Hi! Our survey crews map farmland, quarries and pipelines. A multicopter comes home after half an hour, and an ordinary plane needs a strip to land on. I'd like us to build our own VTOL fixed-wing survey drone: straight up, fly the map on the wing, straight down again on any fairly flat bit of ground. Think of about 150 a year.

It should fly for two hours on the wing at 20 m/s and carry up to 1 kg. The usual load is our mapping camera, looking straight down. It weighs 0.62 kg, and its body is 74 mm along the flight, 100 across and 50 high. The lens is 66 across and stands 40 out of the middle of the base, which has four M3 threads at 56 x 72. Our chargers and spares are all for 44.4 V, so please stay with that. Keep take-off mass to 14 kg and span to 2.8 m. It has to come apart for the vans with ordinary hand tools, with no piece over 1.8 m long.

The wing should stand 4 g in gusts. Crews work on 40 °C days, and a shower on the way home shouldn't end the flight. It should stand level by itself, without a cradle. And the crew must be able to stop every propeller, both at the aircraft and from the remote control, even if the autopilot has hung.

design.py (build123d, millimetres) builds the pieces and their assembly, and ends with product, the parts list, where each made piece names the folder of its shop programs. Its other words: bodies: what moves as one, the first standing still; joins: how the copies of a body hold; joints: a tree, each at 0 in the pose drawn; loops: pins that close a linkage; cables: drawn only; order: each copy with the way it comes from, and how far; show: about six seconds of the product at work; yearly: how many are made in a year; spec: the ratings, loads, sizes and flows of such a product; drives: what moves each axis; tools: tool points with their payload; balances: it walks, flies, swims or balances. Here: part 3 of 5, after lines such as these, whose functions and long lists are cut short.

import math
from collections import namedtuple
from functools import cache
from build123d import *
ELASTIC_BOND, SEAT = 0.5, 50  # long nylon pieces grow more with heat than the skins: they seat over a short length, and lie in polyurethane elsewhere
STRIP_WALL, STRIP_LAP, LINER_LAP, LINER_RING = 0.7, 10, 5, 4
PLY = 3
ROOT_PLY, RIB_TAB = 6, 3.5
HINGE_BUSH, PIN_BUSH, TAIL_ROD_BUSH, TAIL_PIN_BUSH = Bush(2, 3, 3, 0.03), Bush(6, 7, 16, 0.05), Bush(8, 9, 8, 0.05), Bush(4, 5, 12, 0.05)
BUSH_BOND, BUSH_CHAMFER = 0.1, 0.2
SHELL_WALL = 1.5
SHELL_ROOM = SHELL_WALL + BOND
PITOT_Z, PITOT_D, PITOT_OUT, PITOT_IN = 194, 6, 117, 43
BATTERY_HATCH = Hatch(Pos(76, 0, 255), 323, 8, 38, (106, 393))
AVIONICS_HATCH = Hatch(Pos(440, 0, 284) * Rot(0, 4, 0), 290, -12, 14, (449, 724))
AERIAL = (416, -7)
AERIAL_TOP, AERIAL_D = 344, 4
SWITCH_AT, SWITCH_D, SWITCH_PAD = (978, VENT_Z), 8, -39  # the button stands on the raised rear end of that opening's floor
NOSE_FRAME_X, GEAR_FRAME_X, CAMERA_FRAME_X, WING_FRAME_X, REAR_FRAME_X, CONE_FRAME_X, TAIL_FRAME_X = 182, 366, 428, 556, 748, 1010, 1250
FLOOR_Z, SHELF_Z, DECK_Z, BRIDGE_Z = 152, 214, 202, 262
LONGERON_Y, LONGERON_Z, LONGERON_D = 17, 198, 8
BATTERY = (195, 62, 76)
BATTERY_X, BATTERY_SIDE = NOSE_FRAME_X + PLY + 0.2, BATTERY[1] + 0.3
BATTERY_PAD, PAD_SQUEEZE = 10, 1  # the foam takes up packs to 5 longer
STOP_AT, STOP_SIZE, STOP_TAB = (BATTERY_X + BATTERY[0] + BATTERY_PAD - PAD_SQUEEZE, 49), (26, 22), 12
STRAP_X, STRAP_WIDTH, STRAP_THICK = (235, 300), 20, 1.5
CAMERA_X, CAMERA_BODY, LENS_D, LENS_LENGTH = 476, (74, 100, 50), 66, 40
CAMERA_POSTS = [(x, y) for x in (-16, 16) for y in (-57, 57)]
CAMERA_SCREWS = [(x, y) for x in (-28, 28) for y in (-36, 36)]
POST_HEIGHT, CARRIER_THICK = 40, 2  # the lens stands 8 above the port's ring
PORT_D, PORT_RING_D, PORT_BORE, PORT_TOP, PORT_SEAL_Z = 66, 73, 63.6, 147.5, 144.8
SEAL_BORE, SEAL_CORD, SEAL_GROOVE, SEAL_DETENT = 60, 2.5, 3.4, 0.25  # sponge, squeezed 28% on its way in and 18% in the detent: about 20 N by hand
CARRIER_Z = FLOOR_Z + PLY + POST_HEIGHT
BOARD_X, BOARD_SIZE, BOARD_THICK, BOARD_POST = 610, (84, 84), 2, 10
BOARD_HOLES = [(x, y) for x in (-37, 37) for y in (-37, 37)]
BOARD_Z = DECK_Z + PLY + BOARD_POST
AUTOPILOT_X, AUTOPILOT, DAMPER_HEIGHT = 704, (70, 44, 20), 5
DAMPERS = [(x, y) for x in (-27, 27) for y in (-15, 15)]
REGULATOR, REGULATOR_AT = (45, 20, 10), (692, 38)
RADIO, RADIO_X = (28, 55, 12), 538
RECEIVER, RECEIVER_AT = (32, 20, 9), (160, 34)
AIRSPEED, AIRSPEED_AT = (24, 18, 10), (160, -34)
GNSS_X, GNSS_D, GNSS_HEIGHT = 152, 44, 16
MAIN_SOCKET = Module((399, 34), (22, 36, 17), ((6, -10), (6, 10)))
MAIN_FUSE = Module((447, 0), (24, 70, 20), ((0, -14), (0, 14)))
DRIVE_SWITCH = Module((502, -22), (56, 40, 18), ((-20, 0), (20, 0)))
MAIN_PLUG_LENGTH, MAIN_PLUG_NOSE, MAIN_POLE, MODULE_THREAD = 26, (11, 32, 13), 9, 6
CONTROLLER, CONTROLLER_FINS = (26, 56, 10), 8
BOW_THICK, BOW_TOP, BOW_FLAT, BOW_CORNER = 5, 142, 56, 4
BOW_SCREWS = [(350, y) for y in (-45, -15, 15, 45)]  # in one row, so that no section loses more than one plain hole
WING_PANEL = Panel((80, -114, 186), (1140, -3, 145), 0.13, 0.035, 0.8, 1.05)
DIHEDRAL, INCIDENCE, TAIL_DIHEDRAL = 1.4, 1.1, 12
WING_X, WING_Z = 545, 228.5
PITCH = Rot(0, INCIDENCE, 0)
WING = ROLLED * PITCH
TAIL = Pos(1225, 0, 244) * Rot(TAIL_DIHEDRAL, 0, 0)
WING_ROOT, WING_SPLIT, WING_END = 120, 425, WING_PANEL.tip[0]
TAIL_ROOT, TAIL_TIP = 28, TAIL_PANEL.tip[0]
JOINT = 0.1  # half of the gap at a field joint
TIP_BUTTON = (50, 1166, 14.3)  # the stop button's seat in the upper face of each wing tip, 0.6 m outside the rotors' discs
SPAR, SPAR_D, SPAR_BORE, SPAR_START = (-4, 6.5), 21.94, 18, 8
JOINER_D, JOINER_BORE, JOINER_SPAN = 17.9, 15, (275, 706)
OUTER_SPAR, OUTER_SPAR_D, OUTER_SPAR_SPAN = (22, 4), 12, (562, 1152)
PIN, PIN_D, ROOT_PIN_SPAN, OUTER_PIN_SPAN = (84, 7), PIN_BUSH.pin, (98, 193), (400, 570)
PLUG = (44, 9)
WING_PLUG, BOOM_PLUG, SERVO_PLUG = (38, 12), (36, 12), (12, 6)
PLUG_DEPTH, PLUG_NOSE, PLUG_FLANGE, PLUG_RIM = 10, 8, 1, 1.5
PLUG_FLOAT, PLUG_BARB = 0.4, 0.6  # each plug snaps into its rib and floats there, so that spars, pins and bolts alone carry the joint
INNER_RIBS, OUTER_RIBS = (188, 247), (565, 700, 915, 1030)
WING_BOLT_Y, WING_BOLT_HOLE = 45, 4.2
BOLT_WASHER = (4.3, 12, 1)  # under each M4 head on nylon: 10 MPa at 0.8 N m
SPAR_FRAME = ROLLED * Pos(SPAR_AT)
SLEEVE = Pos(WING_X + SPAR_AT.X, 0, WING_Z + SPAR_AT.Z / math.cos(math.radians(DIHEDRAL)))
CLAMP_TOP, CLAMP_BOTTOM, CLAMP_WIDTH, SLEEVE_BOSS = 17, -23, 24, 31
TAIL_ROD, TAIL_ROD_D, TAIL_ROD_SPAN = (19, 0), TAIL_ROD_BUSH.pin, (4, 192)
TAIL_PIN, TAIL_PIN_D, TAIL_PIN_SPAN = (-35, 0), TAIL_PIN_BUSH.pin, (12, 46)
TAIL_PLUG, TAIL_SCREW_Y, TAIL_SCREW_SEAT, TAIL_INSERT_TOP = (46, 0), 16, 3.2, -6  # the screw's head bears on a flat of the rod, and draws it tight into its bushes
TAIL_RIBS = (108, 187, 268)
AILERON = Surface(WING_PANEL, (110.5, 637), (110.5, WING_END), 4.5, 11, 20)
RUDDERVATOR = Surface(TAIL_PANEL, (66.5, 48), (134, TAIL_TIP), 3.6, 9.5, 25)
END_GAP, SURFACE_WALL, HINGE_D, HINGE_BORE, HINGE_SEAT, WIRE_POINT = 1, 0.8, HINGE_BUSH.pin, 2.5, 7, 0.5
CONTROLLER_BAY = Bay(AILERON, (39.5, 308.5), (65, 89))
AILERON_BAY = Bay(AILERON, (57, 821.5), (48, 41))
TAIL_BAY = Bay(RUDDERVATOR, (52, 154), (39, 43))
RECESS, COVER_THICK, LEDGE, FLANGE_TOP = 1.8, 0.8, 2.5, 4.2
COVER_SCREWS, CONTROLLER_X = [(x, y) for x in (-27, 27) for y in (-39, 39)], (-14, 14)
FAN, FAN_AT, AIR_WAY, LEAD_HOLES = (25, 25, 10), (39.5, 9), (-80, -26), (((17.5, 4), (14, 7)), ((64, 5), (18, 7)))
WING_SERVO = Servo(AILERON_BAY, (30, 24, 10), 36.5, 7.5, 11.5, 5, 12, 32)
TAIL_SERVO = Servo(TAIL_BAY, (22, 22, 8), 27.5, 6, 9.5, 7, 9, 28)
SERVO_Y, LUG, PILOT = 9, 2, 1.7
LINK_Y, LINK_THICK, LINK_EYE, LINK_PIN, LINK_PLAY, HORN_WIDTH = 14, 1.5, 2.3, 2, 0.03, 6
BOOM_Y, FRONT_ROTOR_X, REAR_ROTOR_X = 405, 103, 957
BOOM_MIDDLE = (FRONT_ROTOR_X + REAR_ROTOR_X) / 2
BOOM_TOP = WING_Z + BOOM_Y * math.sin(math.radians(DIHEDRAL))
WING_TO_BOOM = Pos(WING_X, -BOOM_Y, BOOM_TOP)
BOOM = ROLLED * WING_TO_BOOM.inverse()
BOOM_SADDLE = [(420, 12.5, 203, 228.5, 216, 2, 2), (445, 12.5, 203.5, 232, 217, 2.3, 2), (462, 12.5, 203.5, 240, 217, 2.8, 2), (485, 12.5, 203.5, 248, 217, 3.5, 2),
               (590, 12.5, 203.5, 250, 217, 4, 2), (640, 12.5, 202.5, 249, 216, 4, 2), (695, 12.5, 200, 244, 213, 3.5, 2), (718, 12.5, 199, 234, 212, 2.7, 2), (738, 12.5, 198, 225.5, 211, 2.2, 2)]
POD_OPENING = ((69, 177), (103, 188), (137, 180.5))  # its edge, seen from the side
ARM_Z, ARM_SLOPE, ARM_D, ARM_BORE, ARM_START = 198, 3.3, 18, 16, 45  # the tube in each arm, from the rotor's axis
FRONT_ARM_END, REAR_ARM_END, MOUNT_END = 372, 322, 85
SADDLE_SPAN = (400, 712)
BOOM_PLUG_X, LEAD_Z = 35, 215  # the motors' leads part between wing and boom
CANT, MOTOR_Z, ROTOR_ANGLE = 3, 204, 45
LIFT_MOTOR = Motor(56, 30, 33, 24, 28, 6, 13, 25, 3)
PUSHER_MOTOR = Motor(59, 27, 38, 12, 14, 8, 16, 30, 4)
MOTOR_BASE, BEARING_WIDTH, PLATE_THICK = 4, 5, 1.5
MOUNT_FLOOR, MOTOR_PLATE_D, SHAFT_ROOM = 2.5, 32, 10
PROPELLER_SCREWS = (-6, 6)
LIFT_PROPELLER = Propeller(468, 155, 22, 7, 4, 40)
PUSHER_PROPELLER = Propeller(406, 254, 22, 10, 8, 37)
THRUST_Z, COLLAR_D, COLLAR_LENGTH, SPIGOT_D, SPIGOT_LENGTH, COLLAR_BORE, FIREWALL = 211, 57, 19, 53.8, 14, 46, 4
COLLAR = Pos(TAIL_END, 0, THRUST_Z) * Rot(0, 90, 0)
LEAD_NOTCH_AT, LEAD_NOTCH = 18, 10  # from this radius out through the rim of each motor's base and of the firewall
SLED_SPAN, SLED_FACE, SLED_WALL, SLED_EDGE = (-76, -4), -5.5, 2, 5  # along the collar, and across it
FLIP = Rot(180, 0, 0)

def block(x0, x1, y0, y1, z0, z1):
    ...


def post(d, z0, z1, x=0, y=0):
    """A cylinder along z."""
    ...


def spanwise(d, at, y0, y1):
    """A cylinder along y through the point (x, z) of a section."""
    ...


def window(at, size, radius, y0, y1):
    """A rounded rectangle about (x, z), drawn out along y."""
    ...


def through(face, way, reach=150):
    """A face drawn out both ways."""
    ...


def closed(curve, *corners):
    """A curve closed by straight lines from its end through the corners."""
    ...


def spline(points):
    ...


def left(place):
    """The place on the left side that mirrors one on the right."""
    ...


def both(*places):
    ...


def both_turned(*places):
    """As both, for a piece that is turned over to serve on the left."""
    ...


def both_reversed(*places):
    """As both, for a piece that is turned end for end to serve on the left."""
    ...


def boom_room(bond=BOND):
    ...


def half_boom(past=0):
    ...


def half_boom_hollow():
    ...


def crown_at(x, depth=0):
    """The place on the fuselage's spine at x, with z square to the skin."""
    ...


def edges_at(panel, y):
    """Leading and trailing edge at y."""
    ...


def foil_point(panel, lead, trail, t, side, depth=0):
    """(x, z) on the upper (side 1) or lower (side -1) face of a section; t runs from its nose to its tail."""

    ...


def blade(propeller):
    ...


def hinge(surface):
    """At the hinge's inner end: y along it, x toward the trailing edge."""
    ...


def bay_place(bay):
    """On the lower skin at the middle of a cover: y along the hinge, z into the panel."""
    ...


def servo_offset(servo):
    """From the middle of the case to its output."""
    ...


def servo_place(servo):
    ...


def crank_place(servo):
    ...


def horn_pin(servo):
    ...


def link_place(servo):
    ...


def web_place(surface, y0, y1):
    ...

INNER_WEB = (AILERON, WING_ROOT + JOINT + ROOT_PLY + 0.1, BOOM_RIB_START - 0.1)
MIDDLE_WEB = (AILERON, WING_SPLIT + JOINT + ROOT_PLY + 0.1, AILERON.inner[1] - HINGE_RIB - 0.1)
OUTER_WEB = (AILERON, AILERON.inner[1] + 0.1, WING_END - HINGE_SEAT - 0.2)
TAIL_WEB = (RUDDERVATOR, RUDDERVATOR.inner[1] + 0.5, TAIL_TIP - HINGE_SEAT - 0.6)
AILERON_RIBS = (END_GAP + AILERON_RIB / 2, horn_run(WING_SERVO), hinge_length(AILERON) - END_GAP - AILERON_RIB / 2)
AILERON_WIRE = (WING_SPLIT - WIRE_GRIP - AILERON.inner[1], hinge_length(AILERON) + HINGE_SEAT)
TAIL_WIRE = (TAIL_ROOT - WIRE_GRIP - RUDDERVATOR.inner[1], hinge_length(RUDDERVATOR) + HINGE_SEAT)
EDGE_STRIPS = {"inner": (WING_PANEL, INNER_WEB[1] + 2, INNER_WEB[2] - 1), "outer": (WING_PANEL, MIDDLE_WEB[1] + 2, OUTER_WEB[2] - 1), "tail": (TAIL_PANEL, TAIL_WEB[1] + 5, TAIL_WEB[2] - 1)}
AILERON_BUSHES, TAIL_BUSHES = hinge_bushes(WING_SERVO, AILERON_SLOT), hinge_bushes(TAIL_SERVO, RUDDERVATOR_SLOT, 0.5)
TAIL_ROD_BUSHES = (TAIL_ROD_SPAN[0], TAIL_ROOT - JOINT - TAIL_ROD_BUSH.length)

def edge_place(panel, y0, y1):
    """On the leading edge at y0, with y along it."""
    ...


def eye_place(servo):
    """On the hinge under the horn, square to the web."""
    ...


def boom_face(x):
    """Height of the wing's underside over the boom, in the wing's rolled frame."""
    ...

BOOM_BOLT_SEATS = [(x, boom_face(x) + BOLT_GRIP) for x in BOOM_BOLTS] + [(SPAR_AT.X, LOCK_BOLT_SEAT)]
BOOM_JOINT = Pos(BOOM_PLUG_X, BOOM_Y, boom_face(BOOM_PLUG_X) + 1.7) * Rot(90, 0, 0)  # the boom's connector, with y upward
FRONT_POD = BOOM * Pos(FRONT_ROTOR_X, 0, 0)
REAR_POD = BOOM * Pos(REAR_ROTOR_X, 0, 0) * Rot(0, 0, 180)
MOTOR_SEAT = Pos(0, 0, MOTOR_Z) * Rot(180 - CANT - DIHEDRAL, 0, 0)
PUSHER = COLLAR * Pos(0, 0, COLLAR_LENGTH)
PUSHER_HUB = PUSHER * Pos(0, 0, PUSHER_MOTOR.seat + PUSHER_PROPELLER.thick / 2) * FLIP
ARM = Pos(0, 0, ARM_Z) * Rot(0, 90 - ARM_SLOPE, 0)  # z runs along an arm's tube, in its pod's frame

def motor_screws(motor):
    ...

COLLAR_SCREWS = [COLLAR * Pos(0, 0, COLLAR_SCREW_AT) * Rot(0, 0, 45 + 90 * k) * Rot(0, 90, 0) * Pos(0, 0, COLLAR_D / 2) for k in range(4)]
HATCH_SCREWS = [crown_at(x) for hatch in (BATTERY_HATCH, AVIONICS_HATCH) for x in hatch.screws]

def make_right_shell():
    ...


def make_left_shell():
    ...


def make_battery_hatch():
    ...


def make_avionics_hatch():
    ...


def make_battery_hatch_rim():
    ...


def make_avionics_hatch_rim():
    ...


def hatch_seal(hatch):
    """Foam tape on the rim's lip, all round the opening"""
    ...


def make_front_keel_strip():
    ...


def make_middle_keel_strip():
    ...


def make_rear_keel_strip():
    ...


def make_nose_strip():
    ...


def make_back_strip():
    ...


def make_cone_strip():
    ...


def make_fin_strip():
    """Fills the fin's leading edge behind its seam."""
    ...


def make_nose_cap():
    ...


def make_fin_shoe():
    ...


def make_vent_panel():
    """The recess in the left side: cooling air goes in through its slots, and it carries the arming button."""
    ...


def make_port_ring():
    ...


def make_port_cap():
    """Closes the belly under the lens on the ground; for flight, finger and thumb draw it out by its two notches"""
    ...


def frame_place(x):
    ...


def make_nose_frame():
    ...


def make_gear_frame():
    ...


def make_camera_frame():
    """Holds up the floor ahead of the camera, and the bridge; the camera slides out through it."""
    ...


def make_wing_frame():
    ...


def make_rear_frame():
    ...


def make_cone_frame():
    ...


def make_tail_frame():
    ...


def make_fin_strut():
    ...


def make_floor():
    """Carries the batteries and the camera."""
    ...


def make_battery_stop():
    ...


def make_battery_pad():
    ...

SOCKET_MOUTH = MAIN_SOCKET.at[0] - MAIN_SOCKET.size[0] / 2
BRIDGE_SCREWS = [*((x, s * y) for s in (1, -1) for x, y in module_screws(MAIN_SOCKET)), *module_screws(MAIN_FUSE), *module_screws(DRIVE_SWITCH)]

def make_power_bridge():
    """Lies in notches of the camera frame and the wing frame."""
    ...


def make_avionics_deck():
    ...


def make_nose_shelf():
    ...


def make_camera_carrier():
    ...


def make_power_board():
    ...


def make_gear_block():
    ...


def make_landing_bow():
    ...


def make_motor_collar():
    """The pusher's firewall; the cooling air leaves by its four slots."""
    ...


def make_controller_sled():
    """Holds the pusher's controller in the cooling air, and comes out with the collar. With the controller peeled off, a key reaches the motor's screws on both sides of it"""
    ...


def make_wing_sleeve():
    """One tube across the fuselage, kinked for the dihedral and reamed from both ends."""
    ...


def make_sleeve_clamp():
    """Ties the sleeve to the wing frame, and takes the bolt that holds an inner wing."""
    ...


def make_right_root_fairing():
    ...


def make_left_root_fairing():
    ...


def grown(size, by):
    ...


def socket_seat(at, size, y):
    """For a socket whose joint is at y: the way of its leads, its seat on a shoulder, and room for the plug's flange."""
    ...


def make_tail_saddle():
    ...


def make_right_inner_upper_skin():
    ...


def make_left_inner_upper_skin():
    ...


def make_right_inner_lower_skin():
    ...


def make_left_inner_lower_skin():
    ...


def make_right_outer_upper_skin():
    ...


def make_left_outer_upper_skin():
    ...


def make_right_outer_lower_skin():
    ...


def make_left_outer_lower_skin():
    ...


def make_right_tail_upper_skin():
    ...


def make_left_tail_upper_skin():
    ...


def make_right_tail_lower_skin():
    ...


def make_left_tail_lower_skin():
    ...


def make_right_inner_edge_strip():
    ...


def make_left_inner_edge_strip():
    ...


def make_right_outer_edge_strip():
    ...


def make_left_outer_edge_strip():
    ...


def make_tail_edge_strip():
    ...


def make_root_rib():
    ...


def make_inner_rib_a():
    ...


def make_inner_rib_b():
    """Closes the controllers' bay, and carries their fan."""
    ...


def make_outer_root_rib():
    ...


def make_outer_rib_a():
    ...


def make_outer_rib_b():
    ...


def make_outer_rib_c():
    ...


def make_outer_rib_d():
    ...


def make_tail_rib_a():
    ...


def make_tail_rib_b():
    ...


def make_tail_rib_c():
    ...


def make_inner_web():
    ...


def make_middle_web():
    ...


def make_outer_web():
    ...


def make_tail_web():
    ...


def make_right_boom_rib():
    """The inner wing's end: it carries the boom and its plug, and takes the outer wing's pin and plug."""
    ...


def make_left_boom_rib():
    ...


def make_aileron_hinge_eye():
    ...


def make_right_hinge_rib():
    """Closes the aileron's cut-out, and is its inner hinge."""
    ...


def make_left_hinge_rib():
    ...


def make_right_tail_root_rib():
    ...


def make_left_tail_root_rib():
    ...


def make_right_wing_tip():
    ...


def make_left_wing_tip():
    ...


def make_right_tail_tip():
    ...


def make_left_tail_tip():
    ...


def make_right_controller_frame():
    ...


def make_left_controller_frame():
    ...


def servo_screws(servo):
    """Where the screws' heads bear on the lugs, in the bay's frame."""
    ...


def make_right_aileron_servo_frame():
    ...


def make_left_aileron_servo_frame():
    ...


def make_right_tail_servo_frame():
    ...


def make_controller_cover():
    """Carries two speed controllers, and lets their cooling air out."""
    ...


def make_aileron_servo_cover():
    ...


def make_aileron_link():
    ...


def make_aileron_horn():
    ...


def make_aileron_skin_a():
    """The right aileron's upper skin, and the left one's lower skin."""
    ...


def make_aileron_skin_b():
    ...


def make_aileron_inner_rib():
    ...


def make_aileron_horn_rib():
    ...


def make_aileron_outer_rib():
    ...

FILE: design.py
def tube(d, bore, length, holes=(), flats=(), point=0.4):
    """Along y from its origin. holes: (y, d) of each cross hole; flats: from, to and height of each flat on its top."""
    with BuildPart() as rod:
        add(spanwise(d, (0, 0), 0, length))
        chamfer(rod.edges().filter_by(GeomType.CIRCLE), point)
        if bore:
            add(spanwise(bore, (0, 0), 0, length), mode=Mode.SUBTRACT)
        for y, hole in holes:
            add(post(hole, -d, d, 0, y), mode=Mode.SUBTRACT)
        for y0, y1, z in flats:
            add(block(-d, d, y0, y1, z, d), mode=Mode.SUBTRACT)
    return rod.part


def joiner():
    """The step at its outer end stops and clocks it in its last rib."""
    start, length = JOINER_SPAN[0], span_of(JOINER_SPAN)
    return tube(JOINER_D, JOINER_BORE, length, [(BOOM_Y - start, WING_BOLT_HOLE)], [(OUTER_RIBS[1] - start, length, JOINER_D / 4)])


def tail_spar():
    """Stepped like the joiner, and with a flat for the head of its screw."""
    start, length = TAIL_ROD_SPAN[0], span_of(TAIL_ROD_SPAN)
    hole = TAIL_SCREW_Y - start
    return tube(TAIL_ROD_D, 0, length, [(hole, 3.3)], [(hole - 3.2, hole + 3.2, TAIL_SCREW_SEAT), (TAIL_RIBS[1] - start, length, TAIL_ROD_D / 4)])


@cache
def bush(sizes):
    """Along y from its origin."""
    with BuildPart() as sleeve:
        with BuildSketch(Plane.XZ):
            Circle(sizes.d / 2)
            Circle((sizes.pin + sizes.play) / 2, mode=Mode.SUBTRACT)
        extrude(amount=-sizes.length)
        chamfer(sleeve.edges().filter_by(GeomType.CIRCLE).sort_by(SortBy.RADIUS)[:2], BUSH_CHAMFER)
    return sleeve.part


def make_hinge_bush():
    return bush(HINGE_BUSH)


def make_pin_bush():
    return bush(PIN_BUSH)


def make_tail_spar_bush():
    return bush(TAIL_ROD_BUSH)


def make_tail_pin_bush():
    return bush(TAIL_PIN_BUSH)


def make_aileron_hinge_wire():
    return tube(HINGE_D, 0, span_of(AILERON_WIRE), point=WIRE_POINT)


def make_tail_hinge_wire():
    return tube(HINGE_D, 0, span_of(TAIL_WIRE), point=WIRE_POINT)


# ================================================================ booms
def wing_seat():
    """The wing's lower side where it lies on the boom's saddle, in the boom's (x, z)."""
    y = BOOM_Y - 13
    points = [(WING_TO_BOOM * PITCH * Pos(x, BOOM_Y, z)).position for x, z in (foil_point(WING_PANEL, *edges_at(WING_PANEL, y), k / 16, -1, -0.05) for k in range(17))]
    return Face(closed(spline(points), points[-1] + Vector(40, 0, 0), points[-1] + Vector(40, 0, 40), points[0] + Vector(0, 0, 40)))


def boom_shell_openings():
    openings = [wing_seat()]
    for flip in (lambda x: x, lambda x: 2 * BOOM_MIDDLE - x):
        a, b, c = (Vector(flip(x), 0, z) for x, z in POD_OPENING)
        circle = Edge.make_three_point_arc(a, b, c)
        openings.append(Face(Wire.make_circle(circle.radius, Plane(circle.arc_center, x_dir=(0, 0, -1), z_dir=(0, 1, 0)))))
    return openings


POD_HOLES = [(x + dx, dy) for x in (FRONT_ROTOR_X, REAR_ROTOR_X) for dx, dy in motor_screws(LIFT_MOTOR) if dy > 0]  # over the motors' screws
POD_HOLE_D = 7.5


@cache
def make_right_boom_half():
    with BuildPart() as shell:
        add(half_boom())
        add(half_boom_hollow(), mode=Mode.SUBTRACT)
        add([through(face, (0, 1, 0)) for face in boom_shell_openings()], mode=Mode.SUBTRACT)
        add([post(POD_HOLE_D, MOTOR_Z, 230, x, y) for x, y in POD_HOLES], mode=Mode.SUBTRACT)
    return shell.part


@cache
def make_left_boom_half():
    return mirror(make_right_boom_half(), Plane.XZ)


@cache
def make_motor_mount_a():
    """Fills the top of a pod, cants the motor, and takes the end of the arm's tube."""
    well = LIFT_MOTOR.d + 4
    with BuildPart() as mount:
        add([block(-22, 40, -21, 21, MOTOR_Z - 6, 230), block(28, MOUNT_END, -11.5, 11.5, 188, 230), post(well + 3, 0, 12).moved(MOTOR_SEAT)])
        add(boom_room().moved(Pos(-FRONT_ROTOR_X, 0, 0)), mode=Mode.INTERSECT)
        add([post(well, MOTOR_BASE, 40).moved(MOTOR_SEAT), post(LIFT_MOTOR.d - 8, 0, 10).moved(MOTOR_SEAT), post(SHAFT_ROOM, -3, 1).moved(MOTOR_SEAT)], mode=Mode.SUBTRACT)
        add([post(ARM_D + 0.2, ARM_START, ARM_START + 50).moved(ARM), post(10, 20, ARM_START + 1, -4.5).moved(ARM)], mode=Mode.SUBTRACT)  # the leads pass above the bell
        add(post(MOTOR_PLATE_D + 0.6, -20, -MOUNT_FLOOR).moved(MOTOR_SEAT), mode=Mode.SUBTRACT)
        add(block(-well / 2, 0, -2, 2, -20, -MOUNT_FLOOR).moved(MOTOR_SEAT), mode=Mode.SUBTRACT)  # rain runs off past the motor
        add([post(3.6, -5, 1, x, y).moved(MOTOR_SEAT) for x, y in motor_screws(LIFT_MOTOR)], mode=Mode.SUBTRACT)
    return mount.part


def make_motor_mount_b():
    return mirror(make_motor_mount_a(), Plane.XZ)


def make_motor_plate():
    """Spreads the pull of a lift motor's screws, so that the nylon doesn't creep under them, and roofs its upper bearing"""
    with BuildPart() as plate:
        with BuildSketch():
            Circle(MOTOR_PLATE_D / 2)
            with Locations(*motor_screws(LIFT_MOTOR)):
                Circle(1.7, mode=Mode.SUBTRACT)
        extrude(amount=PLATE_THICK)
    return plate.part


ARMS = (Pos(FRONT_ROTOR_X, 0, 0) * ARM, Pos(REAR_ROTOR_X, 0, 0) * Rot(0, 0, 180) * ARM)


def arm_liner(arm, x0, x1):
    """Two staves on three rings, threaded on an arm's tube: they lap the boom's seams from inside."""
    with BuildPart() as liner:
        add(block(x0, x1, -LINER_LAP, LINER_LAP, 185, 235))
        add([block(x, x + LINER_RING, -20, 20, 185, 235) for x in (x0, (x0 + x1 - LINER_RING) / 2, x1 - LINER_RING)])
        add(boom_room(), mode=Mode.INTERSECT)
        add(post(ARM_D + 0.3, 0, FRONT_ARM_END).moved(arm), mode=Mode.SUBTRACT)
    return liner.part


@cache
def make_front_arm_liner():
    return arm_liner(ARMS[0], FRONT_ROTOR_X + MOUNT_END + 0.5, SADDLE_SPAN[0] - 0.5)


@cache
def make_rear_arm_liner():
    return arm_liner(ARMS[1], BOOM_SADDLE[-2][0] + 2, REAR_ROTOR_X - MOUNT_END - 0.5)


def insert_top(x):
    return BOOM_TOP + boom_face(x) - 0.6


@cache
def make_boom_saddle():
    """Joins the two arms' tubes, and takes the four bolts from the wing."""
    front, rear = ARMS
    with BuildPart() as saddle:
        add(block(*SADDLE_SPAN, -20, 20, 190, 260))
        add(boom_room(ELASTIC_BOND), mode=Mode.INTERSECT)
        add(block(WING_X - SEAT / 2, WING_X + SEAT / 2, -20, 20, 190, 260) & boom_room())
        add(through(wing_seat(), (0, 1, 0)), mode=Mode.SUBTRACT)
        add([post(ARM_D + 0.2, 200, FRONT_ARM_END).moved(front), post(ARM_D + 0.2, 200, REAR_ARM_END).moved(rear)], mode=Mode.SUBTRACT)
        add(Solid.make_cylinder(6, 175, Plane((468, 0, LEAD_Z), z_dir=(1, 0, 0))), mode=Mode.SUBTRACT)
        add(socket_seat((0, 0), BOOM_PLUG, 0).moved(WING_TO_BOOM * BOOM_JOINT), mode=Mode.SUBTRACT)
        add([post(5, LEAD_Z, 260, WING_X + x) for x, _ in BOOM_BOLT_SEATS], mode=Mode.SUBTRACT)
    return saddle.part


# ================================================================ bought units
def motor_base(motor, leads=1):
    """z runs from the mounting face toward the propeller; leads: the side along x on which they leave."""
    with BuildPart() as base:
        with BuildSketch():
            Circle(motor.d / 2 - 5)
            with PolarLocations(motor.d / 2 - 9, 4):
                SlotOverall(11, 4, rotation=90, mode=Mode.SUBTRACT)
            SlotCenterPoint((leads * motor.d / 2, 0), (leads * LEAD_NOTCH_AT, 0), LEAD_NOTCH + 2, mode=Mode.SUBTRACT)
            with Locations(*motor_screws(motor)):
                Circle(motor.screw / 2, mode=Mode.SUBTRACT)
        extrude(amount=MOTOR_BASE)
        add(post(motor.bearing + 4, 0, motor.bell - 4))
        add(post(motor.bearing - 2, 0, motor.bell), mode=Mode.SUBTRACT)
        add([post(motor.bearing, z, z + BEARING_WIDTH + 1) for z in (bearing_seats(motor)[0] - 1, bearing_seats(motor)[1])], mode=Mode.SUBTRACT)
    return base.part


def bearing_seats(motor):
    return 1, motor.bell - 4 - BEARING_WIDTH


def motor_stator(motor):
    """Laminations with a coil on each tooth."""
    outer, stack = motor.d / 2 - 3.5, (MOTOR_BASE + 4.5, motor.bell - 7.5)
    with BuildPart() as stator:
        with BuildSketch(Plane.XY.offset(stack[0])):
            Circle(outer)
            with PolarLocations(outer, motor.slots):
                Rectangle(outer * 0.8, 1.4, mode=Mode.SUBTRACT)
        extrude(amount=stack[1] - stack[0])
        with BuildSketch(Plane.XY.offset(stack[0] - 2.5)):
            with PolarLocations(outer * 0.8, motor.slots, 180 / motor.slots):
                Rectangle(outer * 0.28, outer * 4 / motor.slots - 1.8)
        extrude(amount=stack[1] - stack[0] + 5)
        add(post(motor.bearing + 4, 0, motor.bell), mode=Mode.SUBTRACT)
    return stator.part


def motor_bell(motor, stud, stud_length, screws=()):
    """The magnet ring, its spoked face, the propeller's seat and the shaft."""
    r = motor.d / 2
    with BuildPart() as bell:
        with BuildSketch(Plane.XZ):
            Polygon((0, 0.5), (motor.shaft / 2, 0.5), (motor.shaft / 2, motor.bell - 3.5), (r - 1.5, motor.bell - 3.5), (r - 1.5, MOTOR_BASE + 1), (r, MOTOR_BASE + 1), (r, motor.bell - 1.5),
                    (r - 1.5, motor.bell), (12, motor.bell), (10, motor.seat), (stud / 2, motor.seat), (stud / 2, motor.seat + stud_length), (0, motor.seat + stud_length), align=None)
        revolve(axis=Axis.Z)
        with BuildSketch(Plane.XY.offset(motor.bell - 4)) as windows:
            Circle(r - 4)
            Circle(13.5, mode=Mode.SUBTRACT)
            with PolarLocations(r / 2, 6):
                Rectangle(r, 4.5, mode=Mode.SUBTRACT)
            fillet(windows.vertices(), 2)
        extrude(amount=5, mode=Mode.SUBTRACT)
        with BuildSketch(Plane.XY.offset(MOTOR_BASE + 3.5)):
            with PolarLocations(r - 2.1, motor.poles):
                Rectangle(2, 0.75 * math.pi * (motor.d - 7) / motor.poles)
        extrude(amount=motor.bell - MOTOR_BASE - 10)
        for x in screws:
            add(post(3, motor.seat - 5.5, motor.seat, x), mode=Mode.SUBTRACT)
    return bell.part


def ring(bore, d, thick):
    with BuildPart() as washer:
        with BuildSketch():
            Circle(d / 2)
            Circle(bore / 2, mode=Mode.SUBTRACT)
        extrude(amount=thick)
    return washer.part


@cache
def propeller(sizes, screws=()):
    """Pulls toward +z when it turns anticlockwise about it."""
    one = blade(sizes)
    with BuildPart() as part:
        add([one, one.rotate(Axis.Z, 180)])
        add([post(sizes.hub, sizes.thick / 2, 20), post(sizes.hub, -20, -sizes.thick / 2)], mode=Mode.SUBTRACT)
        Cylinder(sizes.hub / 2 + 0.5, sizes.thick)
        add([post(sizes.bore + 0.05, -20, 20), *(post(3.2, -20, 20, x) for x in screws)], mode=Mode.SUBTRACT)
    return part.part


def propeller_plate():
    with BuildPart() as plate:
        add(ring(LIFT_PROPELLER.bore + 0.2, 20, PLATE_THICK))
        add([post(3.2, 0, PLATE_THICK, x) for x in PROPELLER_SCREWS], mode=Mode.SUBTRACT)
    return plate.part


def servo_case(servo):
    """Its origin is where the output leaves it, along y."""
    (length, height, thick), x = servo.size, -servo_offset(servo)
    with BuildPart() as case:
        add(window((x, 0), (length, thick), 1, -height, 0))
        with BuildSketch(Plane((x, -height / 2, -LUG / 2))):
            RectangleRounded(servo.screws + 4.4, 5, 1)
            with Locations((-servo.screws / 2, 0), (servo.screws / 2, 0)):
                Circle(1.2, mode=Mode.SUBTRACT)
        extrude(amount=LUG)
        add(spanwise(5.1, (0, 0), -4, 0), mode=Mode.SUBTRACT)
    return case.part


def servo_crank(servo):
    reach = LINK_Y - SERVO_Y - LINK_THICK / 2 - 0.2
    with BuildPart() as crank:
        with BuildSketch(Plane.XZ.offset(-reach)):
            Circle(3.4)
            with Locations((0, servo.crank / 2)):
                SlotCenterToCenter(servo.crank, 4.4, rotation=90)
        extrude(amount=reach - 0.3)
        add([spanwise(5, (0, 0), -3.9, 1), spanwise(LINK_PIN, (0, servo.crank), 1, reach + LINK_THICK + 0.4)])
    return crank.part


def socket(size):
    """The fixed half of a keyed connector; the joint's face is at y = 0."""
    with BuildPart() as body:
        add(window((0, 0), size, 1.5, -PLUG_DEPTH, -PLUG_FLANGE - JOINT))
        add(window((0, 0), grown(size, -0.95), 0.8, -PLUG_NOSE - 0.2, 0), mode=Mode.SUBTRACT)
    return body.part


def plug(size):
    """The floating half: a tapered nose, a flange before its rib, and two sprung barbs behind it."""
    end, behind = size[0] / 2, JOINT + ROOT_PLY + 0.15
    with BuildPart() as body:
        add(window((0, 0), grown(size, -1), 1, -PLUG_NOSE, 0))
        chamfer(body.edges().group_by(Axis.Y)[0], 0.8)
        add([window((0, 0), grown(size, PLUG_RIM), 1.5, JOINT - PLUG_FLANGE, JOINT), window((0, 0), size, 1.5, JOINT, PLUG_DEPTH)])
        with BuildSketch():
            Polygon((end - 0.5, behind), (end + PLUG_FLOAT + PLUG_BARB, behind), (end, PLUG_DEPTH), (end - 0.5, PLUG_DEPTH), align=None)
            mirror(about=Plane.YZ)
        extrude(amount=size[1] / 2 - 1.6, both=True)
        add([block(*sorted((s * (end - 1.9), s * (end - 0.8))), 1, PLUG_DEPTH, -10, 10) for s in (1, -1)], mode=Mode.SUBTRACT)
    return body.part

def case(size, radius=2):
    """A plain unit that stands on z = 0."""
    with BuildPart() as body:
        with BuildSketch():
            RectangleRounded(*size[:2], radius)
        extrude(amount=size[2])
        fillet(body.edges().group_by(Axis.Z)[-1], min(radius, size[2]) / 2)
    return body.part


def speed_controller():
    with BuildPart() as body:
        add(case((*CONTROLLER[:2], CONTROLLER[2] + CONTROLLER_FINS)))
        with BuildSketch(Plane.XY.offset(CONTROLLER[2])):
            with GridLocations(3.5, 0, 6, 1):
                Rectangle(2.3, CONTROLLER[1] + 2)
        extrude(amount=CONTROLLER_FINS, mode=Mode.SUBTRACT)
    return body.part


def fan():
    """Frame, hub and struts; its blades are left off"""
    with BuildPart() as body:
        with BuildSketch():
            RectangleRounded(*FAN[:2], 2.5)
            Circle(FAN[0] / 2 - 0.7, mode=Mode.SUBTRACT)
            Circle(6)
        extrude(amount=FAN[2])
        with BuildSketch():
            with PolarLocations(9, 4, 45):
                Rectangle(8, 1.2)
        extrude(amount=1.5)
    return body.part


def autopilot():
    length, width, height = AUTOPILOT
    with BuildPart() as body:
        add(case((length, width, height - 6), 4))
        add(case((36, 36, height), 3))
        with BuildSketch(Plane.XY.offset(height - 10)):  # sockets
            with GridLocations(length - 16, 13, 2, 3):
                Rectangle(5, 10)
        extrude(amount=5, mode=Mode.SUBTRACT)
    return body.part


def camera():
    with BuildPart() as body:
        add(case(CAMERA_BODY, 5))
        add([post(LENS_D - 8, -8, 0), post(LENS_D, -LENS_LENGTH, -8)])
        add([post(46, -LENS_LENGTH, 3 - LENS_LENGTH), *(post(3, 0, 7, x, y) for x, y in CAMERA_SCREWS)], mode=Mode.SUBTRACT)
    return body.part


def puck(d, height, edge):
    with BuildPart() as body:
        Cylinder(d / 2, height, align=(Align.CENTER, Align.CENTER, Align.MIN))
        fillet(body.edges().sort_by(Axis.Z)[-1], edge)
    return body.part


def module_case(module):
    """A unit that is screwed on from below."""
    with BuildPart() as body:
        add(case(module.size))
        add([post(3, 0, MODULE_THREAD, x, y) for x, y in module.screws], mode=Mode.SUBTRACT)
    return body.part


def main_nose(x, tight=0):
    (depth, width, height), middle = MAIN_PLUG_NOSE, MAIN_SOCKET.size[2] / 2
    return block(x - 1, x + depth, -width / 2, width / 2, middle - (height + tight) / 2, middle + (height + tight) / 2)


def battery_socket():
    with BuildPart() as body:
        add(module_case(MAIN_SOCKET))
        add(main_nose(0.5 - MAIN_SOCKET.size[0] / 2), mode=Mode.SUBTRACT)
    return body.part


def battery_plug():
    with BuildPart() as body:
        add([case((MAIN_PLUG_LENGTH, *MAIN_SOCKET.size[1:])), main_nose(MAIN_PLUG_LENGTH / 2, 0.04)])
    return body.part


def strap():
    """Round both batteries and the floor."""
    with BuildPart() as band:
        with BuildSketch(Plane.YZ.shift_origin((0, 0, FLOOR_Z))):
            inner = Rectangle(2 * BATTERY_SIDE, PLY + BATTERY[2], align=(Align.CENTER, Align.MIN))
            offset(amount=STRAP_THICK)
            add(inner, mode=Mode.SUBTRACT)
        extrude(amount=STRAP_WIDTH / 2, both=True)
    return band.part


def pitot():
    """z runs aft from the fuselage's nose."""
    with BuildPart() as probe:
        add(post(PITOT_D, -PITOT_OUT, PITOT_IN))
        fillet(probe.edges().sort_by(Axis.Z)[0], 2)
        add(post(1.6, -PITOT_OUT, PITOT_IN), mode=Mode.SUBTRACT)
    return probe.part


AERIAL_FOOT, AERIAL_LEAN = crown_at(AERIAL[0], SHELL_WALL + 0.4).position.Z, 4


def aerial():
    with BuildPart() as stub:
        add([puck(AERIAL_D, AERIAL_TOP - AERIAL_FOOT, 1.5), post(AERIAL_D, -2, 0), post(9, -5, 0).rotate(Axis.X, AERIAL_LEAN)])
    return stub.part


def arming_button():
    with BuildPart() as button:
        add([puck(SWITCH_D + 3, 1.5, 0.6), puck(6, 3, 1), post(SWITCH_D, -12, 0)])
    return button.part


def stop_button():
    with BuildPart() as button:
        add([puck(SWITCH_D + 3, 1.5, 0.6), post(5, 0, 3), post(14, 2.5, 5), post(SWITCH_D, -12, 0)])
    return button.part


def standoff(length, flats=5.5):
    with BuildPart() as spacer:
        add(post(1.18 * flats, 0, length))
        chamfer(spacer.edges().filter_by(GeomType.CIRCLE), 0.08 * flats)
        with BuildSketch():
            RegularPolygon(flats / 2, 6, major_radius=False, rotation=30)
        extrude(amount=length, mode=Mode.INTERSECT)
        add([post(3, 0, min(8, length / 2)), post(3, length - min(8, length / 2), length)], mode=Mode.SUBTRACT)
    return spacer.part


def screw(d, length, head, high, dome=False, drive=None):
    """The origin is under the head."""
    with BuildPart() as bolt:
        add([post(d, -length, 0), post(head, 0, high)])
        fillet(bolt.edges().sort_by(Axis.Z)[-1], 0.8 * high if dome else 0.1 * d)
        if drive:
            with BuildSketch(Plane.XY.offset(high)):
                RegularPolygon(drive / 2, 6, major_radius=False)
            extrude(amount=-0.55 * high, mode=Mode.SUBTRACT)
    return bolt.part


def insert(d, length):
    with BuildPart() as bush:
        add(post(d + 1, -length, 0))
        add(post(d, -length, 0), mode=Mode.SUBTRACT)
    return bush.part


def button_screw(length, d=3):
    return screw(d, length, 1.9 * d, 0.55 * d, dome=True, drive=d / 2 + 0.5)


def cap_screw(d, length):
    return screw(d, length, 1.5 * d + 1, d, drive=d / 2 + 1)


def lock_nut():
    with BuildPart() as nut:
        with BuildSketch():
            RegularPolygon(6.5, 6, major_radius=False)
        extrude(amount=6.8)
        add(Solid.make_cone(6.1, 5.2, 2.4, Plane((0, 0, 6.8))))
        add(post(8, 0, 10), mode=Mode.SUBTRACT)
    return nut.part


# ================================================================ where the copies lie
def span_of(span):
    return span[1] - span[0]


def at_section(panel, at, y):
    """At the point (x, z) of a panel's section."""
    return panel * Pos(at[0], y, at[1])


def cover_place(panel, bay):
    return panel * bay_place(bay) * Pos(0, 0, RECESS + COVER_THICK / 2)


FLOOR_TOP, DECK_TOP, SHELF_TOP, BRIDGE_TOP = FLOOR_Z + PLY, DECK_Z + PLY, SHELF_Z + PLY, BRIDGE_Z + PLY
LEFT_WING, LEFT_TAIL = left(WING), left(TAIL)
CLAMPS = both(SLEEVE * Rot(DIHEDRAL, 0, 0) * Pos(0, WING_BOLT_Y, 0))
BOOMS, PODS = both(BOOM), both(FRONT_POD, REAR_POD)
CONTROLLER_COVER = WING * bay_place(CONTROLLER_BAY) * Pos(0, 0, RECESS)
LIFT_CONTROLLERS = both(*(CONTROLLER_COVER * Pos(x, 0, COVER_THICK) for x in CONTROLLER_X))
PUSHER_CONTROLLER = COLLAR * Pos(0, SLED_FACE, SLED_SPAN[0] + CONTROLLER[1] / 2) * Rot(-90, 0, 0)
PUSHER_FAN = PUSHER_CONTROLLER * Pos(0, 0, CONTROLLER[2] + CONTROLLER_FINS)  # it blows into the fins, and the air leaves at both their ends
MOTOR_PLATE = Pos(0, 0, -MOUNT_FLOOR - PLATE_THICK)
AILERON_HINGE, TAIL_HINGE = WING * hinge(AILERON), TAIL * hinge(RUDDERVATOR)
HINGE_BUSHES = both_turned(*(line * Pos(0, run, 0) for line, runs in ((AILERON_HINGE, AILERON_BUSHES), (TAIL_HINGE, TAIL_BUSHES)) for run in runs))
WING_CRANK, TAIL_CRANK = WING * crank_place(WING_SERVO), TAIL * crank_place(TAIL_SERVO)
ALONG_Y = Rot(-90, 0, 0)
BATTERIES = both(Pos(BATTERY_X + BATTERY[0] / 2, BATTERY_SIDE - BATTERY[1] / 2, FLOOR_TOP))
PROPELLER_TOP = LIFT_MOTOR.seat + LIFT_PROPELLER.thick
PUSHER_TOP = PUSHER_MOTOR.seat + PUSHER_PROPELLER.thick
WASHER_THICK = 1.6

if __name__ == "__main__":
    lift_propeller = propeller(LIFT_PROPELLER, PROPELLER_SCREWS)
    lift_base, lift_stator, lift_bell = motor_base(LIFT_MOTOR), motor_stator(LIFT_MOTOR), motor_bell(LIFT_MOTOR, LIFT_PROPELLER.bore, 6, PROPELLER_SCREWS)
    lift_bearing, pusher_bearing = (ring(motor.shaft + 0.02, motor.bearing, BEARING_WIDTH) for motor in (LIFT_MOTOR, PUSHER_MOTOR))
    m3x6, m3x8, m3x12, tapping_screw = button_screw(6), button_screw(8), button_screw(12), screw(2.2, 6.5, 4.2, 1.83, dome=True)
    m4x8, m4x20, m4x35, m4x40, m3_insert, m4_insert = cap_screw(4, 8), cap_screw(4, 20), cap_screw(4, 35), cap_screw(4, 40), insert(3, 4), insert(4, 8)
    servo_socket, servo_plug, bolt_washer, on_washer = socket(SERVO_PLUG), plug(SERVO_PLUG), ring(*BOLT_WASHER), Pos(0, 0, BOLT_WASHER[2])
    assembly = Compound(children=[
        Location() * make_right_shell(),  # Right shell-1
        Location() * make_left_shell(),  # Left shell-1
        BATTERY_HATCH.place * make_battery_hatch(),  # Battery hatch-1
        BATTERY_HATCH.place * make_battery_hatch_rim(),  # Battery hatch rim-1
        AVIONICS_HATCH.place * make_avionics_hatch(),  # Avionics hatch-1
        AVIONICS_HATCH.place * make_avionics_hatch_rim(),  # Avionics hatch rim-1
        BATTERY_HATCH.place * hatch_seal(BATTERY_HATCH),  # Battery hatch seal-1
        AVIONICS_HATCH.place * hatch_seal(AVIONICS_HATCH),  # Avionics hatch seal-1
        *[place * Pos(0, 0, -SHELL_ROOM - 0.1) * m3_insert for place in HATCH_SCREWS],  # Hatch insert
        *[place * m3x6 for place in HATCH_SCREWS],  # Hatch screw
        Location() * make_front_keel_strip(),  # Front keel strip-1
        Location() * make_middle_keel_strip(),  # Middle keel strip-1
        Location() * make_rear_keel_strip(),  # Rear keel strip-1
        Location() * make_nose_strip(),  # Nose strip-1
        Location() * make_back_strip(),  # Back strip-1
        Location() * make_cone_strip(),  # Cone strip-1
        Location() * make_fin_strip(),  # Fin strip-1
        Location() * make_nose_cap(),  # Nose cap-1
        Location() * make_fin_shoe(),  # Fin shoe-1
        Location() * make_fin_strut(),  # Fin strut-1
        Location() * make_vent_panel(),  # Vent panel-1
        Location() * make_port_ring(),  # Port ring-1
        Location() * make_port_cap(),  # Port cap-1
        Pos(CAMERA_X, 0, PORT_SEAL_Z) * Solid.make_torus((SEAL_BORE + SEAL_CORD) / 2, SEAL_CORD / 2),  # Port seal-1
        frame_place(NOSE_FRAME_X) * make_nose_frame(),  # Nose frame-1
        frame_place(GEAR_FRAME_X) * make_gear_frame(),  # Gear frame-1
        frame_place(CAMERA_FRAME_X) * make_camera_frame(),  # Camera frame-1
        frame_place(WING_FRAME_X) * make_wing_frame(),  # Wing frame-1
        frame_place(REAR_FRAME_X) * make_rear_frame(),  # Rear frame-1
        frame_place(CONE_FRAME_X) * make_cone_frame(),  # Cone frame-1
        frame_place(TAIL_FRAME_X) * make_tail_frame(),  # Tail frame-1
        Pos(0, 0, FLOOR_Z) * make_floor(),  # Floor-1
        *[Pos(0, y, FLOOR_TOP) * frame_place(STOP_AT[0]) * make_battery_stop() for y in (STOP_AT[1], -STOP_AT[1])],  # Battery stop
        *[Pos(-BATTERY_PAD, y, FLOOR_TOP) * frame_place(STOP_AT[0]) * make_battery_pad() for y in (STOP_AT[1], -STOP_AT[1])],  # Battery pad
        Pos(0, 0, BRIDGE_Z) * make_power_bridge(),  # Power bridge-1
        Pos(0, 0, DECK_Z) * make_avionics_deck(),  # Avionics deck-1
        Pos(0, 0, SHELF_Z) * make_nose_shelf(),  # Nose shelf-1
        *[Pos(WING_FRAME_X, y, LONGERON_Z) * Rot(0, 0, -90) * tube(LONGERON_D, LONGERON_D - 2, TAIL_FRAME_X + PLY - WING_FRAME_X) for y in (LONGERON_Y, -LONGERON_Y)],  # Longeron
        Location() * make_gear_block(),  # Gear block-1
        Location() * make_landing_bow(),  # Landing bow-1
        *[Pos(x, y, BOW_TOP) * FLIP * m4_insert for x, y in BOW_SCREWS],  # Bow insert
        *[Pos(x, y, BOW_TOP - BOW_THICK) * FLIP * button_screw(12, 4) for x, y in BOW_SCREWS],  # Bow screw
        SLEEVE * make_wing_sleeve(),  # Wing sleeve-1
        *[place * make_sleeve_clamp() for place in CLAMPS],  # Sleeve clamp
        *[place * Pos(0, 0, CLAMP_BOTTOM) * FLIP * m4_insert for place in CLAMPS],  # Clamp insert
        *[place * Pos(0, 0, CLAMP_TOP) * bolt_washer for place in CLAMPS],  # Wing washer
        *[place * Pos(0, 0, CLAMP_TOP) * on_washer * m4x40 for place in CLAMPS],  # Wing bolt
        WING * make_right_root_fairing(),  # Right root fairing-1
        LEFT_WING * make_left_root_fairing(),  # Left root fairing-1
        *[place * socket(WING_PLUG) for place in both_turned(at_section(WING, PLUG, WING_ROOT))],  # Wing socket
        *[place * make_pin_bush() for place in both_turned(*(at_section(WING, PIN, y - JOINT - PIN_BUSH.length) for y in (WING_ROOT, WING_SPLIT)))],  # Pin bush
        Location() * make_tail_saddle(),  # Tail saddle-1
        *[place * servo_socket for place in both_turned(at_section(TAIL, TAIL_PLUG, TAIL_ROOT))],  # Tail socket
        *[place * make_tail_spar_bush() for place in both_turned(*(at_section(TAIL, TAIL_ROD, y) for y in TAIL_ROD_BUSHES))],  # Tail spar bush
        *[place * make_tail_pin_bush() for place in both_turned(at_section(TAIL, TAIL_PIN, TAIL_ROOT - JOINT - TAIL_PIN_BUSH.length))],  # Tail pin bush
        *[place * m3_insert for place in both(TAIL * Pos(TAIL_ROD[0], TAIL_SCREW_Y, TAIL_INSERT_TOP))],  # Tail insert
        *[place * cap_screw(3, 14) for place in both(TAIL * Pos(TAIL_ROD[0], TAIL_SCREW_Y, TAIL_SCREW_SEAT))],  # Tail screw

        *[Pos(CAMERA_X + x, y, FLOOR_TOP) * standoff(POST_HEIGHT) for x, y in CAMERA_POSTS],  # Camera post
        *[Pos(CAMERA_X + x, y, FLOOR_Z) * FLIP * m3x8 for x, y in CAMERA_POSTS],  # Floor screw
        Pos(CAMERA_X, 0, CARRIER_Z) * make_camera_carrier(),  # Camera carrier-1
        *[Pos(CAMERA_X + x, y, CARRIER_Z + CARRIER_THICK) * m3x8 for x, y in CAMERA_POSTS],  # Carrier screw
        Pos(CAMERA_X, 0, CARRIER_Z + CARRIER_THICK) * camera(),  # Camera-1
        *[Pos(CAMERA_X + x, y, CARRIER_Z) * FLIP * m3x8 for x, y in CAMERA_SCREWS],  # Camera screw
        *[place * case(BATTERY, 5) for place in BATTERIES],  # Battery
        *[Pos(x, 0, 0) * strap() for x in STRAP_X],  # Strap
        *[place * battery_socket() for place in both(Pos(*MAIN_SOCKET.at, BRIDGE_TOP))],  # Battery socket
        *[place * battery_plug() for place in both(Pos(SOCKET_MOUTH - MAIN_PLUG_LENGTH / 2, MAIN_SOCKET.at[1], BRIDGE_TOP))],  # Battery plug
        Pos(*MAIN_FUSE.at, BRIDGE_TOP) * module_case(MAIN_FUSE),  # Main fuse-1
        Pos(*DRIVE_SWITCH.at, BRIDGE_TOP) * module_case(DRIVE_SWITCH),  # Drive switch-1
        *[Pos(x, y, BRIDGE_Z) * FLIP * m3x8 for x, y in BRIDGE_SCREWS],  # Bridge screw
        Pos(BOARD_X, 0, BOARD_Z) * make_power_board(),  # Power board-1
        *[Pos(BOARD_X + x, y, DECK_TOP) * standoff(BOARD_POST) for x, y in BOARD_HOLES],  # Board post
        *[Pos(BOARD_X + x, y, DECK_Z) * FLIP * m3x8 for x, y in BOARD_HOLES],  # Deck screw
        *[Pos(BOARD_X + x, y, BOARD_Z + BOARD_THICK) * m3x6 for x, y in BOARD_HOLES],  # Board screw
        Pos(AUTOPILOT_X, 0, DECK_TOP + DAMPER_HEIGHT) * autopilot(),  # Autopilot-1
        *[Pos(AUTOPILOT_X + x, y, DECK_TOP) * post(10, 0, DAMPER_HEIGHT) for x, y in DAMPERS],  # Damper
        Pos(REGULATOR_AT[0], REGULATOR_AT[1], DECK_TOP) * case(REGULATOR),  # Servo regulator-1
        Pos(REGULATOR_AT[0], -REGULATOR_AT[1], DECK_TOP) * case(REGULATOR),  # Autopilot regulator-1
        Pos(RADIO_X, 0, FLOOR_TOP) * case(RADIO),  # Radio-1
        Pos(*RECEIVER_AT, SHELF_TOP) * case(RECEIVER),  # Receiver-1
        Pos(*AIRSPEED_AT, SHELF_TOP) * case(AIRSPEED),  # Airspeed sensor-1
        Pos(GNSS_X, 0, SHELF_TOP) * puck(GNSS_D, GNSS_HEIGHT, 5),  # GNSS receiver-1
        Pos(*AERIAL, AERIAL_FOOT) * aerial(),  # Aerial-1
        Pos(SWITCH_AT[0], SWITCH_PAD, SWITCH_AT[1]) * Rot(90, 0, 0) * arming_button(),  # Arming button-1
        Pos(0, 0, PITOT_Z) * Rot(0, 90, 0) * pitot(),  # Pitot tube-1

        COLLAR * make_motor_collar(),  # Motor collar-1
        *[place * m3x6 for place in COLLAR_SCREWS],  # Collar screw
        PUSHER * motor_base(PUSHER_MOTOR, -1),  # Pusher base-1
        PUSHER * motor_stator(PUSHER_MOTOR),  # Pusher stator-1
        *[PUSHER * Pos(0, 0, z) * pusher_bearing for z in bearing_seats(PUSHER_MOTOR)],  # Pusher bearing
        PUSHER * motor_bell(PUSHER_MOTOR, PUSHER_PROPELLER.bore, 23),  # Pusher bell-1
        *[PUSHER * Pos(x, y, -FIREWALL) * FLIP * m4x8 for x, y in motor_screws(PUSHER_MOTOR)],  # Pusher screw
        PUSHER_HUB * mirror(propeller(PUSHER_PROPELLER), Plane.XZ),  # Pusher propeller-1
        PUSHER * Pos(0, 0, PUSHER_TOP) * ring(8.4, 16, WASHER_THICK),  # Propeller washer-1
        PUSHER * Pos(0, 0, PUSHER_TOP + WASHER_THICK) * lock_nut(),  # Propeller nut-1
        COLLAR * make_controller_sled(),  # Controller sled-1
        PUSHER_CONTROLLER * speed_controller(),  # Pusher controller-1

        WING * make_right_inner_upper_skin(),  # Right inner upper skin-1
        WING * make_right_inner_lower_skin(),  # Right inner lower skin-1
        LEFT_WING * make_left_inner_upper_skin(),  # Left inner upper skin-1
        LEFT_WING * make_left_inner_lower_skin(),  # Left inner lower skin-1
        WING * edge_place(*EDGE_STRIPS["inner"]) * make_right_inner_edge_strip(),  # Right inner edge strip-1
        left(WING * edge_place(*EDGE_STRIPS["inner"])) * make_left_inner_edge_strip(),  # Left inner edge strip-1
        *[place * make_root_rib() for place in both(WING * Pos(0, WING_ROOT + JOINT + ROOT_PLY / 2, 0))],  # Root rib
        *[place * make_inner_rib_a() for place in both(WING * Pos(0, INNER_RIBS[0] + PLY / 2, 0))],  # Inner rib A
        *[place * make_inner_rib_b() for place in both(WING * Pos(0, INNER_RIBS[1] + PLY / 2, 0))],  # Inner rib B
        *[place * make_inner_web() for place in both(WING * web_place(*INNER_WEB))],  # Inner web
        WING * make_right_boom_rib(),  # Right boom rib-1
        LEFT_WING * make_left_boom_rib(),  # Left boom rib-1
        *[place * tube(SPAR_D, SPAR_BORE, WING_SPLIT - 1 - SPAR_START, [(y - SPAR_START, WING_BOLT_HOLE) for y in (WING_BOLT_Y, BOOM_Y)]) for place in both_turned(SPAR_FRAME * Pos(0, SPAR_START, 0))],  # Inner spar
        *[place * tube(PIN_D, 0, span_of(ROOT_PIN_SPAN)) for place in both_turned(at_section(WING, PIN, ROOT_PIN_SPAN[0]))],  # Root pin
        *[place * plug(WING_PLUG) for place in both_turned(at_section(WING, PLUG, WING_ROOT))],  # Wing plug
        *[place * servo_socket for place in both_turned(at_section(WING, PLUG, WING_SPLIT))],  # Aileron socket
        WING * bay_place(CONTROLLER_BAY) * make_right_controller_frame(),  # Right controller frame-1
        left(WING * bay_place(CONTROLLER_BAY)) * make_left_controller_frame(),  # Left controller frame-1
        *[place * make_controller_cover() for place in both_turned(cover_place(WING, CONTROLLER_BAY))],  # Controller cover
        *[place * speed_controller() for place in LIFT_CONTROLLERS],  # Lift controller
        *[place * fan() for place in (*both(at_section(WING, FAN_AT, INNER_RIBS[1] + PLY) * ALONG_Y), PUSHER_FAN)],  # Controller fan
        *[place * tapping_screw for place in both(*(CONTROLLER_COVER * Pos(x, y, 0) * FLIP for x, y in COVER_SCREWS))],  # Cover screw

        WING * make_right_outer_upper_skin(),  # Right outer upper skin-1
        WING * make_right_outer_lower_skin(),  # Right outer lower skin-1
        LEFT_WING * make_left_outer_upper_skin(),  # Left outer upper skin-1
        LEFT_WING * make_left_outer_lower_skin(),  # Left outer lower skin-1
        WING * edge_place(*EDGE_STRIPS["outer"]) * make_right_outer_edge_strip(),  # Right outer edge strip-1
        left(WING * edge_place(*EDGE_STRIPS["outer"])) * make_left_outer_edge_strip(),  # Left outer edge strip-1
        *[place * make_outer_root_rib() for place in both(WING * Pos(0, WING_SPLIT + JOINT + ROOT_PLY / 2, 0))],  # Outer root rib
        *[place * make_outer_rib_a() for place in both(WING * Pos(0, OUTER_RIBS[0] + PLY / 2, 0))],  # Outer rib A
        *[place * make_outer_rib_b() for place in both(WING * Pos(0, OUTER_RIBS[1] + PLY / 2, 0))],  # Outer rib B
        *[place * make_outer_rib_c() for place in both(WING * Pos(0, OUTER_RIBS[2] + PLY / 2, 0))],  # Outer rib C
        *[place * make_outer_rib_d() for place in both(WING * Pos(0, OUTER_RIBS[3] + PLY / 2, 0))],  # Outer rib D
        *[place * make_middle_web() for place in both(WING * web_place(*MIDDLE_WEB))],  # Middle web
        *[place * make_outer_web() for place in both(WING * web_place(*OUTER_WEB))],  # Outer web
        WING * make_right_hinge_rib(),  # Right hinge rib-1
        LEFT_WING * make_left_hinge_rib(),  # Left hinge rib-1
        WING * make_right_wing_tip(),  # Right wing tip-1
        LEFT_WING * make_left_wing_tip(),  # Left wing tip-1
        *[place * stop_button() for place in both(WING * Pos(*TIP_BUTTON))],  # Stop button
        *[place * joiner() for place in both_reversed(SPAR_FRAME * Pos(0, JOINER_SPAN[0], 0))],  # Joiner
        *[place * tube(OUTER_SPAR_D, OUTER_SPAR_D - 2, span_of(OUTER_SPAR_SPAN)) for place in both_turned(at_section(WING, OUTER_SPAR, OUTER_SPAR_SPAN[0]))],  # Outer spar
        *[place * tube(PIN_D, 0, span_of(OUTER_PIN_SPAN)) for place in both_turned(at_section(WING, PIN, OUTER_PIN_SPAN[0]))],  # Outer pin
        *[place * servo_plug for place in both_turned(at_section(WING, PLUG, WING_SPLIT))],  # Aileron plug
        WING * bay_place(AILERON_BAY) * make_right_aileron_servo_frame(),  # Right aileron servo frame-1
        left(WING * bay_place(AILERON_BAY)) * make_left_aileron_servo_frame(),  # Left aileron servo frame-1
        *[place * make_aileron_servo_cover() for place in both_turned(cover_place(WING, AILERON_BAY))],  # Aileron servo cover
        *[place * servo_case(WING_SERVO) for place in both_turned(WING * servo_place(WING_SERVO))],  # Aileron servo
        *[place * servo_crank(WING_SERVO) for place in both_reversed(WING_CRANK)],  # Aileron crank
        *[place * tapping_screw for place in both(*(WING * bay_place(AILERON_BAY) * Pos(at) * FLIP for at in servo_screws(WING_SERVO)))],  # Aileron servo screw
        *[place * make_aileron_link() for place in both(WING * link_place(WING_SERVO))],  # Aileron link
        *[place * ALONG_Y * Pos(0, 0, -HORN_WIDTH / 2) * post(LINK_PIN, 0, HORN_WIDTH) for place in both(WING * horn_pin(WING_SERVO))],  # Aileron pin
        *[place * make_aileron_skin_a() for place in both_turned(AILERON_HINGE)],  # Aileron skin A
        *[place * make_aileron_skin_b() for place in (AILERON_HINGE * FLIP, left(AILERON_HINGE))],  # Aileron skin B
        *[place * make_aileron_inner_rib() for place in both_turned(AILERON_HINGE * Pos(0, AILERON_RIBS[0], 0))],  # Aileron inner rib
        *[place * make_aileron_horn_rib() for place in both(AILERON_HINGE * Pos(0, AILERON_RIBS[1], 0))],  # Aileron horn rib
        *[place * make_aileron_outer_rib() for place in both_turned(AILERON_HINGE * Pos(0, AILERON_RIBS[2], 0))],  # Aileron outer rib
        *[place * make_aileron_horn() for place in both(AILERON_HINGE * Pos(0, AILERON_RIBS[1], 0))],  # Aileron horn
        *[place * make_aileron_hinge_eye() for place in both(WING * eye_place(WING_SERVO))],  # Aileron hinge eye
        *[place * make_aileron_hinge_wire() for place in both_turned(AILERON_HINGE * Pos(0, AILERON_WIRE[0], 0))],  # Aileron hinge wire

        TAIL * make_right_tail_upper_skin(),  # Right tail upper skin-1
        TAIL * make_right_tail_lower_skin(),  # Right tail lower skin-1
        LEFT_TAIL * make_left_tail_upper_skin(),  # Left tail upper skin-1
        LEFT_TAIL * make_left_tail_lower_skin(),  # Left tail lower skin-1
        *[place * make_tail_edge_strip() for place in both_turned(TAIL * edge_place(*EDGE_STRIPS["tail"]))],  # Tail edge strip
        TAIL * make_right_tail_root_rib(),  # Right tail root rib-1
        LEFT_TAIL * make_left_tail_root_rib(),  # Left tail root rib-1
        *[place * make_tail_rib_a() for place in both(TAIL * Pos(0, TAIL_RIBS[0] + PLY / 2, 0))],  # Tail rib A
        *[place * make_tail_rib_b() for place in both(TAIL * Pos(0, TAIL_RIBS[1] + PLY / 2, 0))],  # Tail rib B
        *[place * make_tail_rib_c() for place in both(TAIL * Pos(0, TAIL_RIBS[2] + PLY / 2, 0))],  # Tail rib C
        *[place * make_tail_web() for place in both(TAIL * web_place(*TAIL_WEB))],  # Tail web
        TAIL * make_right_tail_tip(),  # Right tail tip-1
        LEFT_TAIL * make_left_tail_tip(),  # Left tail tip-1
        *[place * tail_spar() for place in both_reversed(at_section(TAIL, TAIL_ROD, TAIL_ROD_SPAN[0]))],  # Tail spar
        *[place * tube(TAIL_PIN_D, 0, span_of(TAIL_PIN_SPAN)) for place in both_turned(at_section(TAIL, TAIL_PIN, TAIL_PIN_SPAN[0]))],  # Tail pin
        *[place * servo_plug for place in both_turned(at_section(TAIL, TAIL_PLUG, TAIL_ROOT))],  # Tail plug
        TAIL * bay_place(TAIL_BAY) * make_right_tail_servo_frame(),  # Right tail servo frame-1
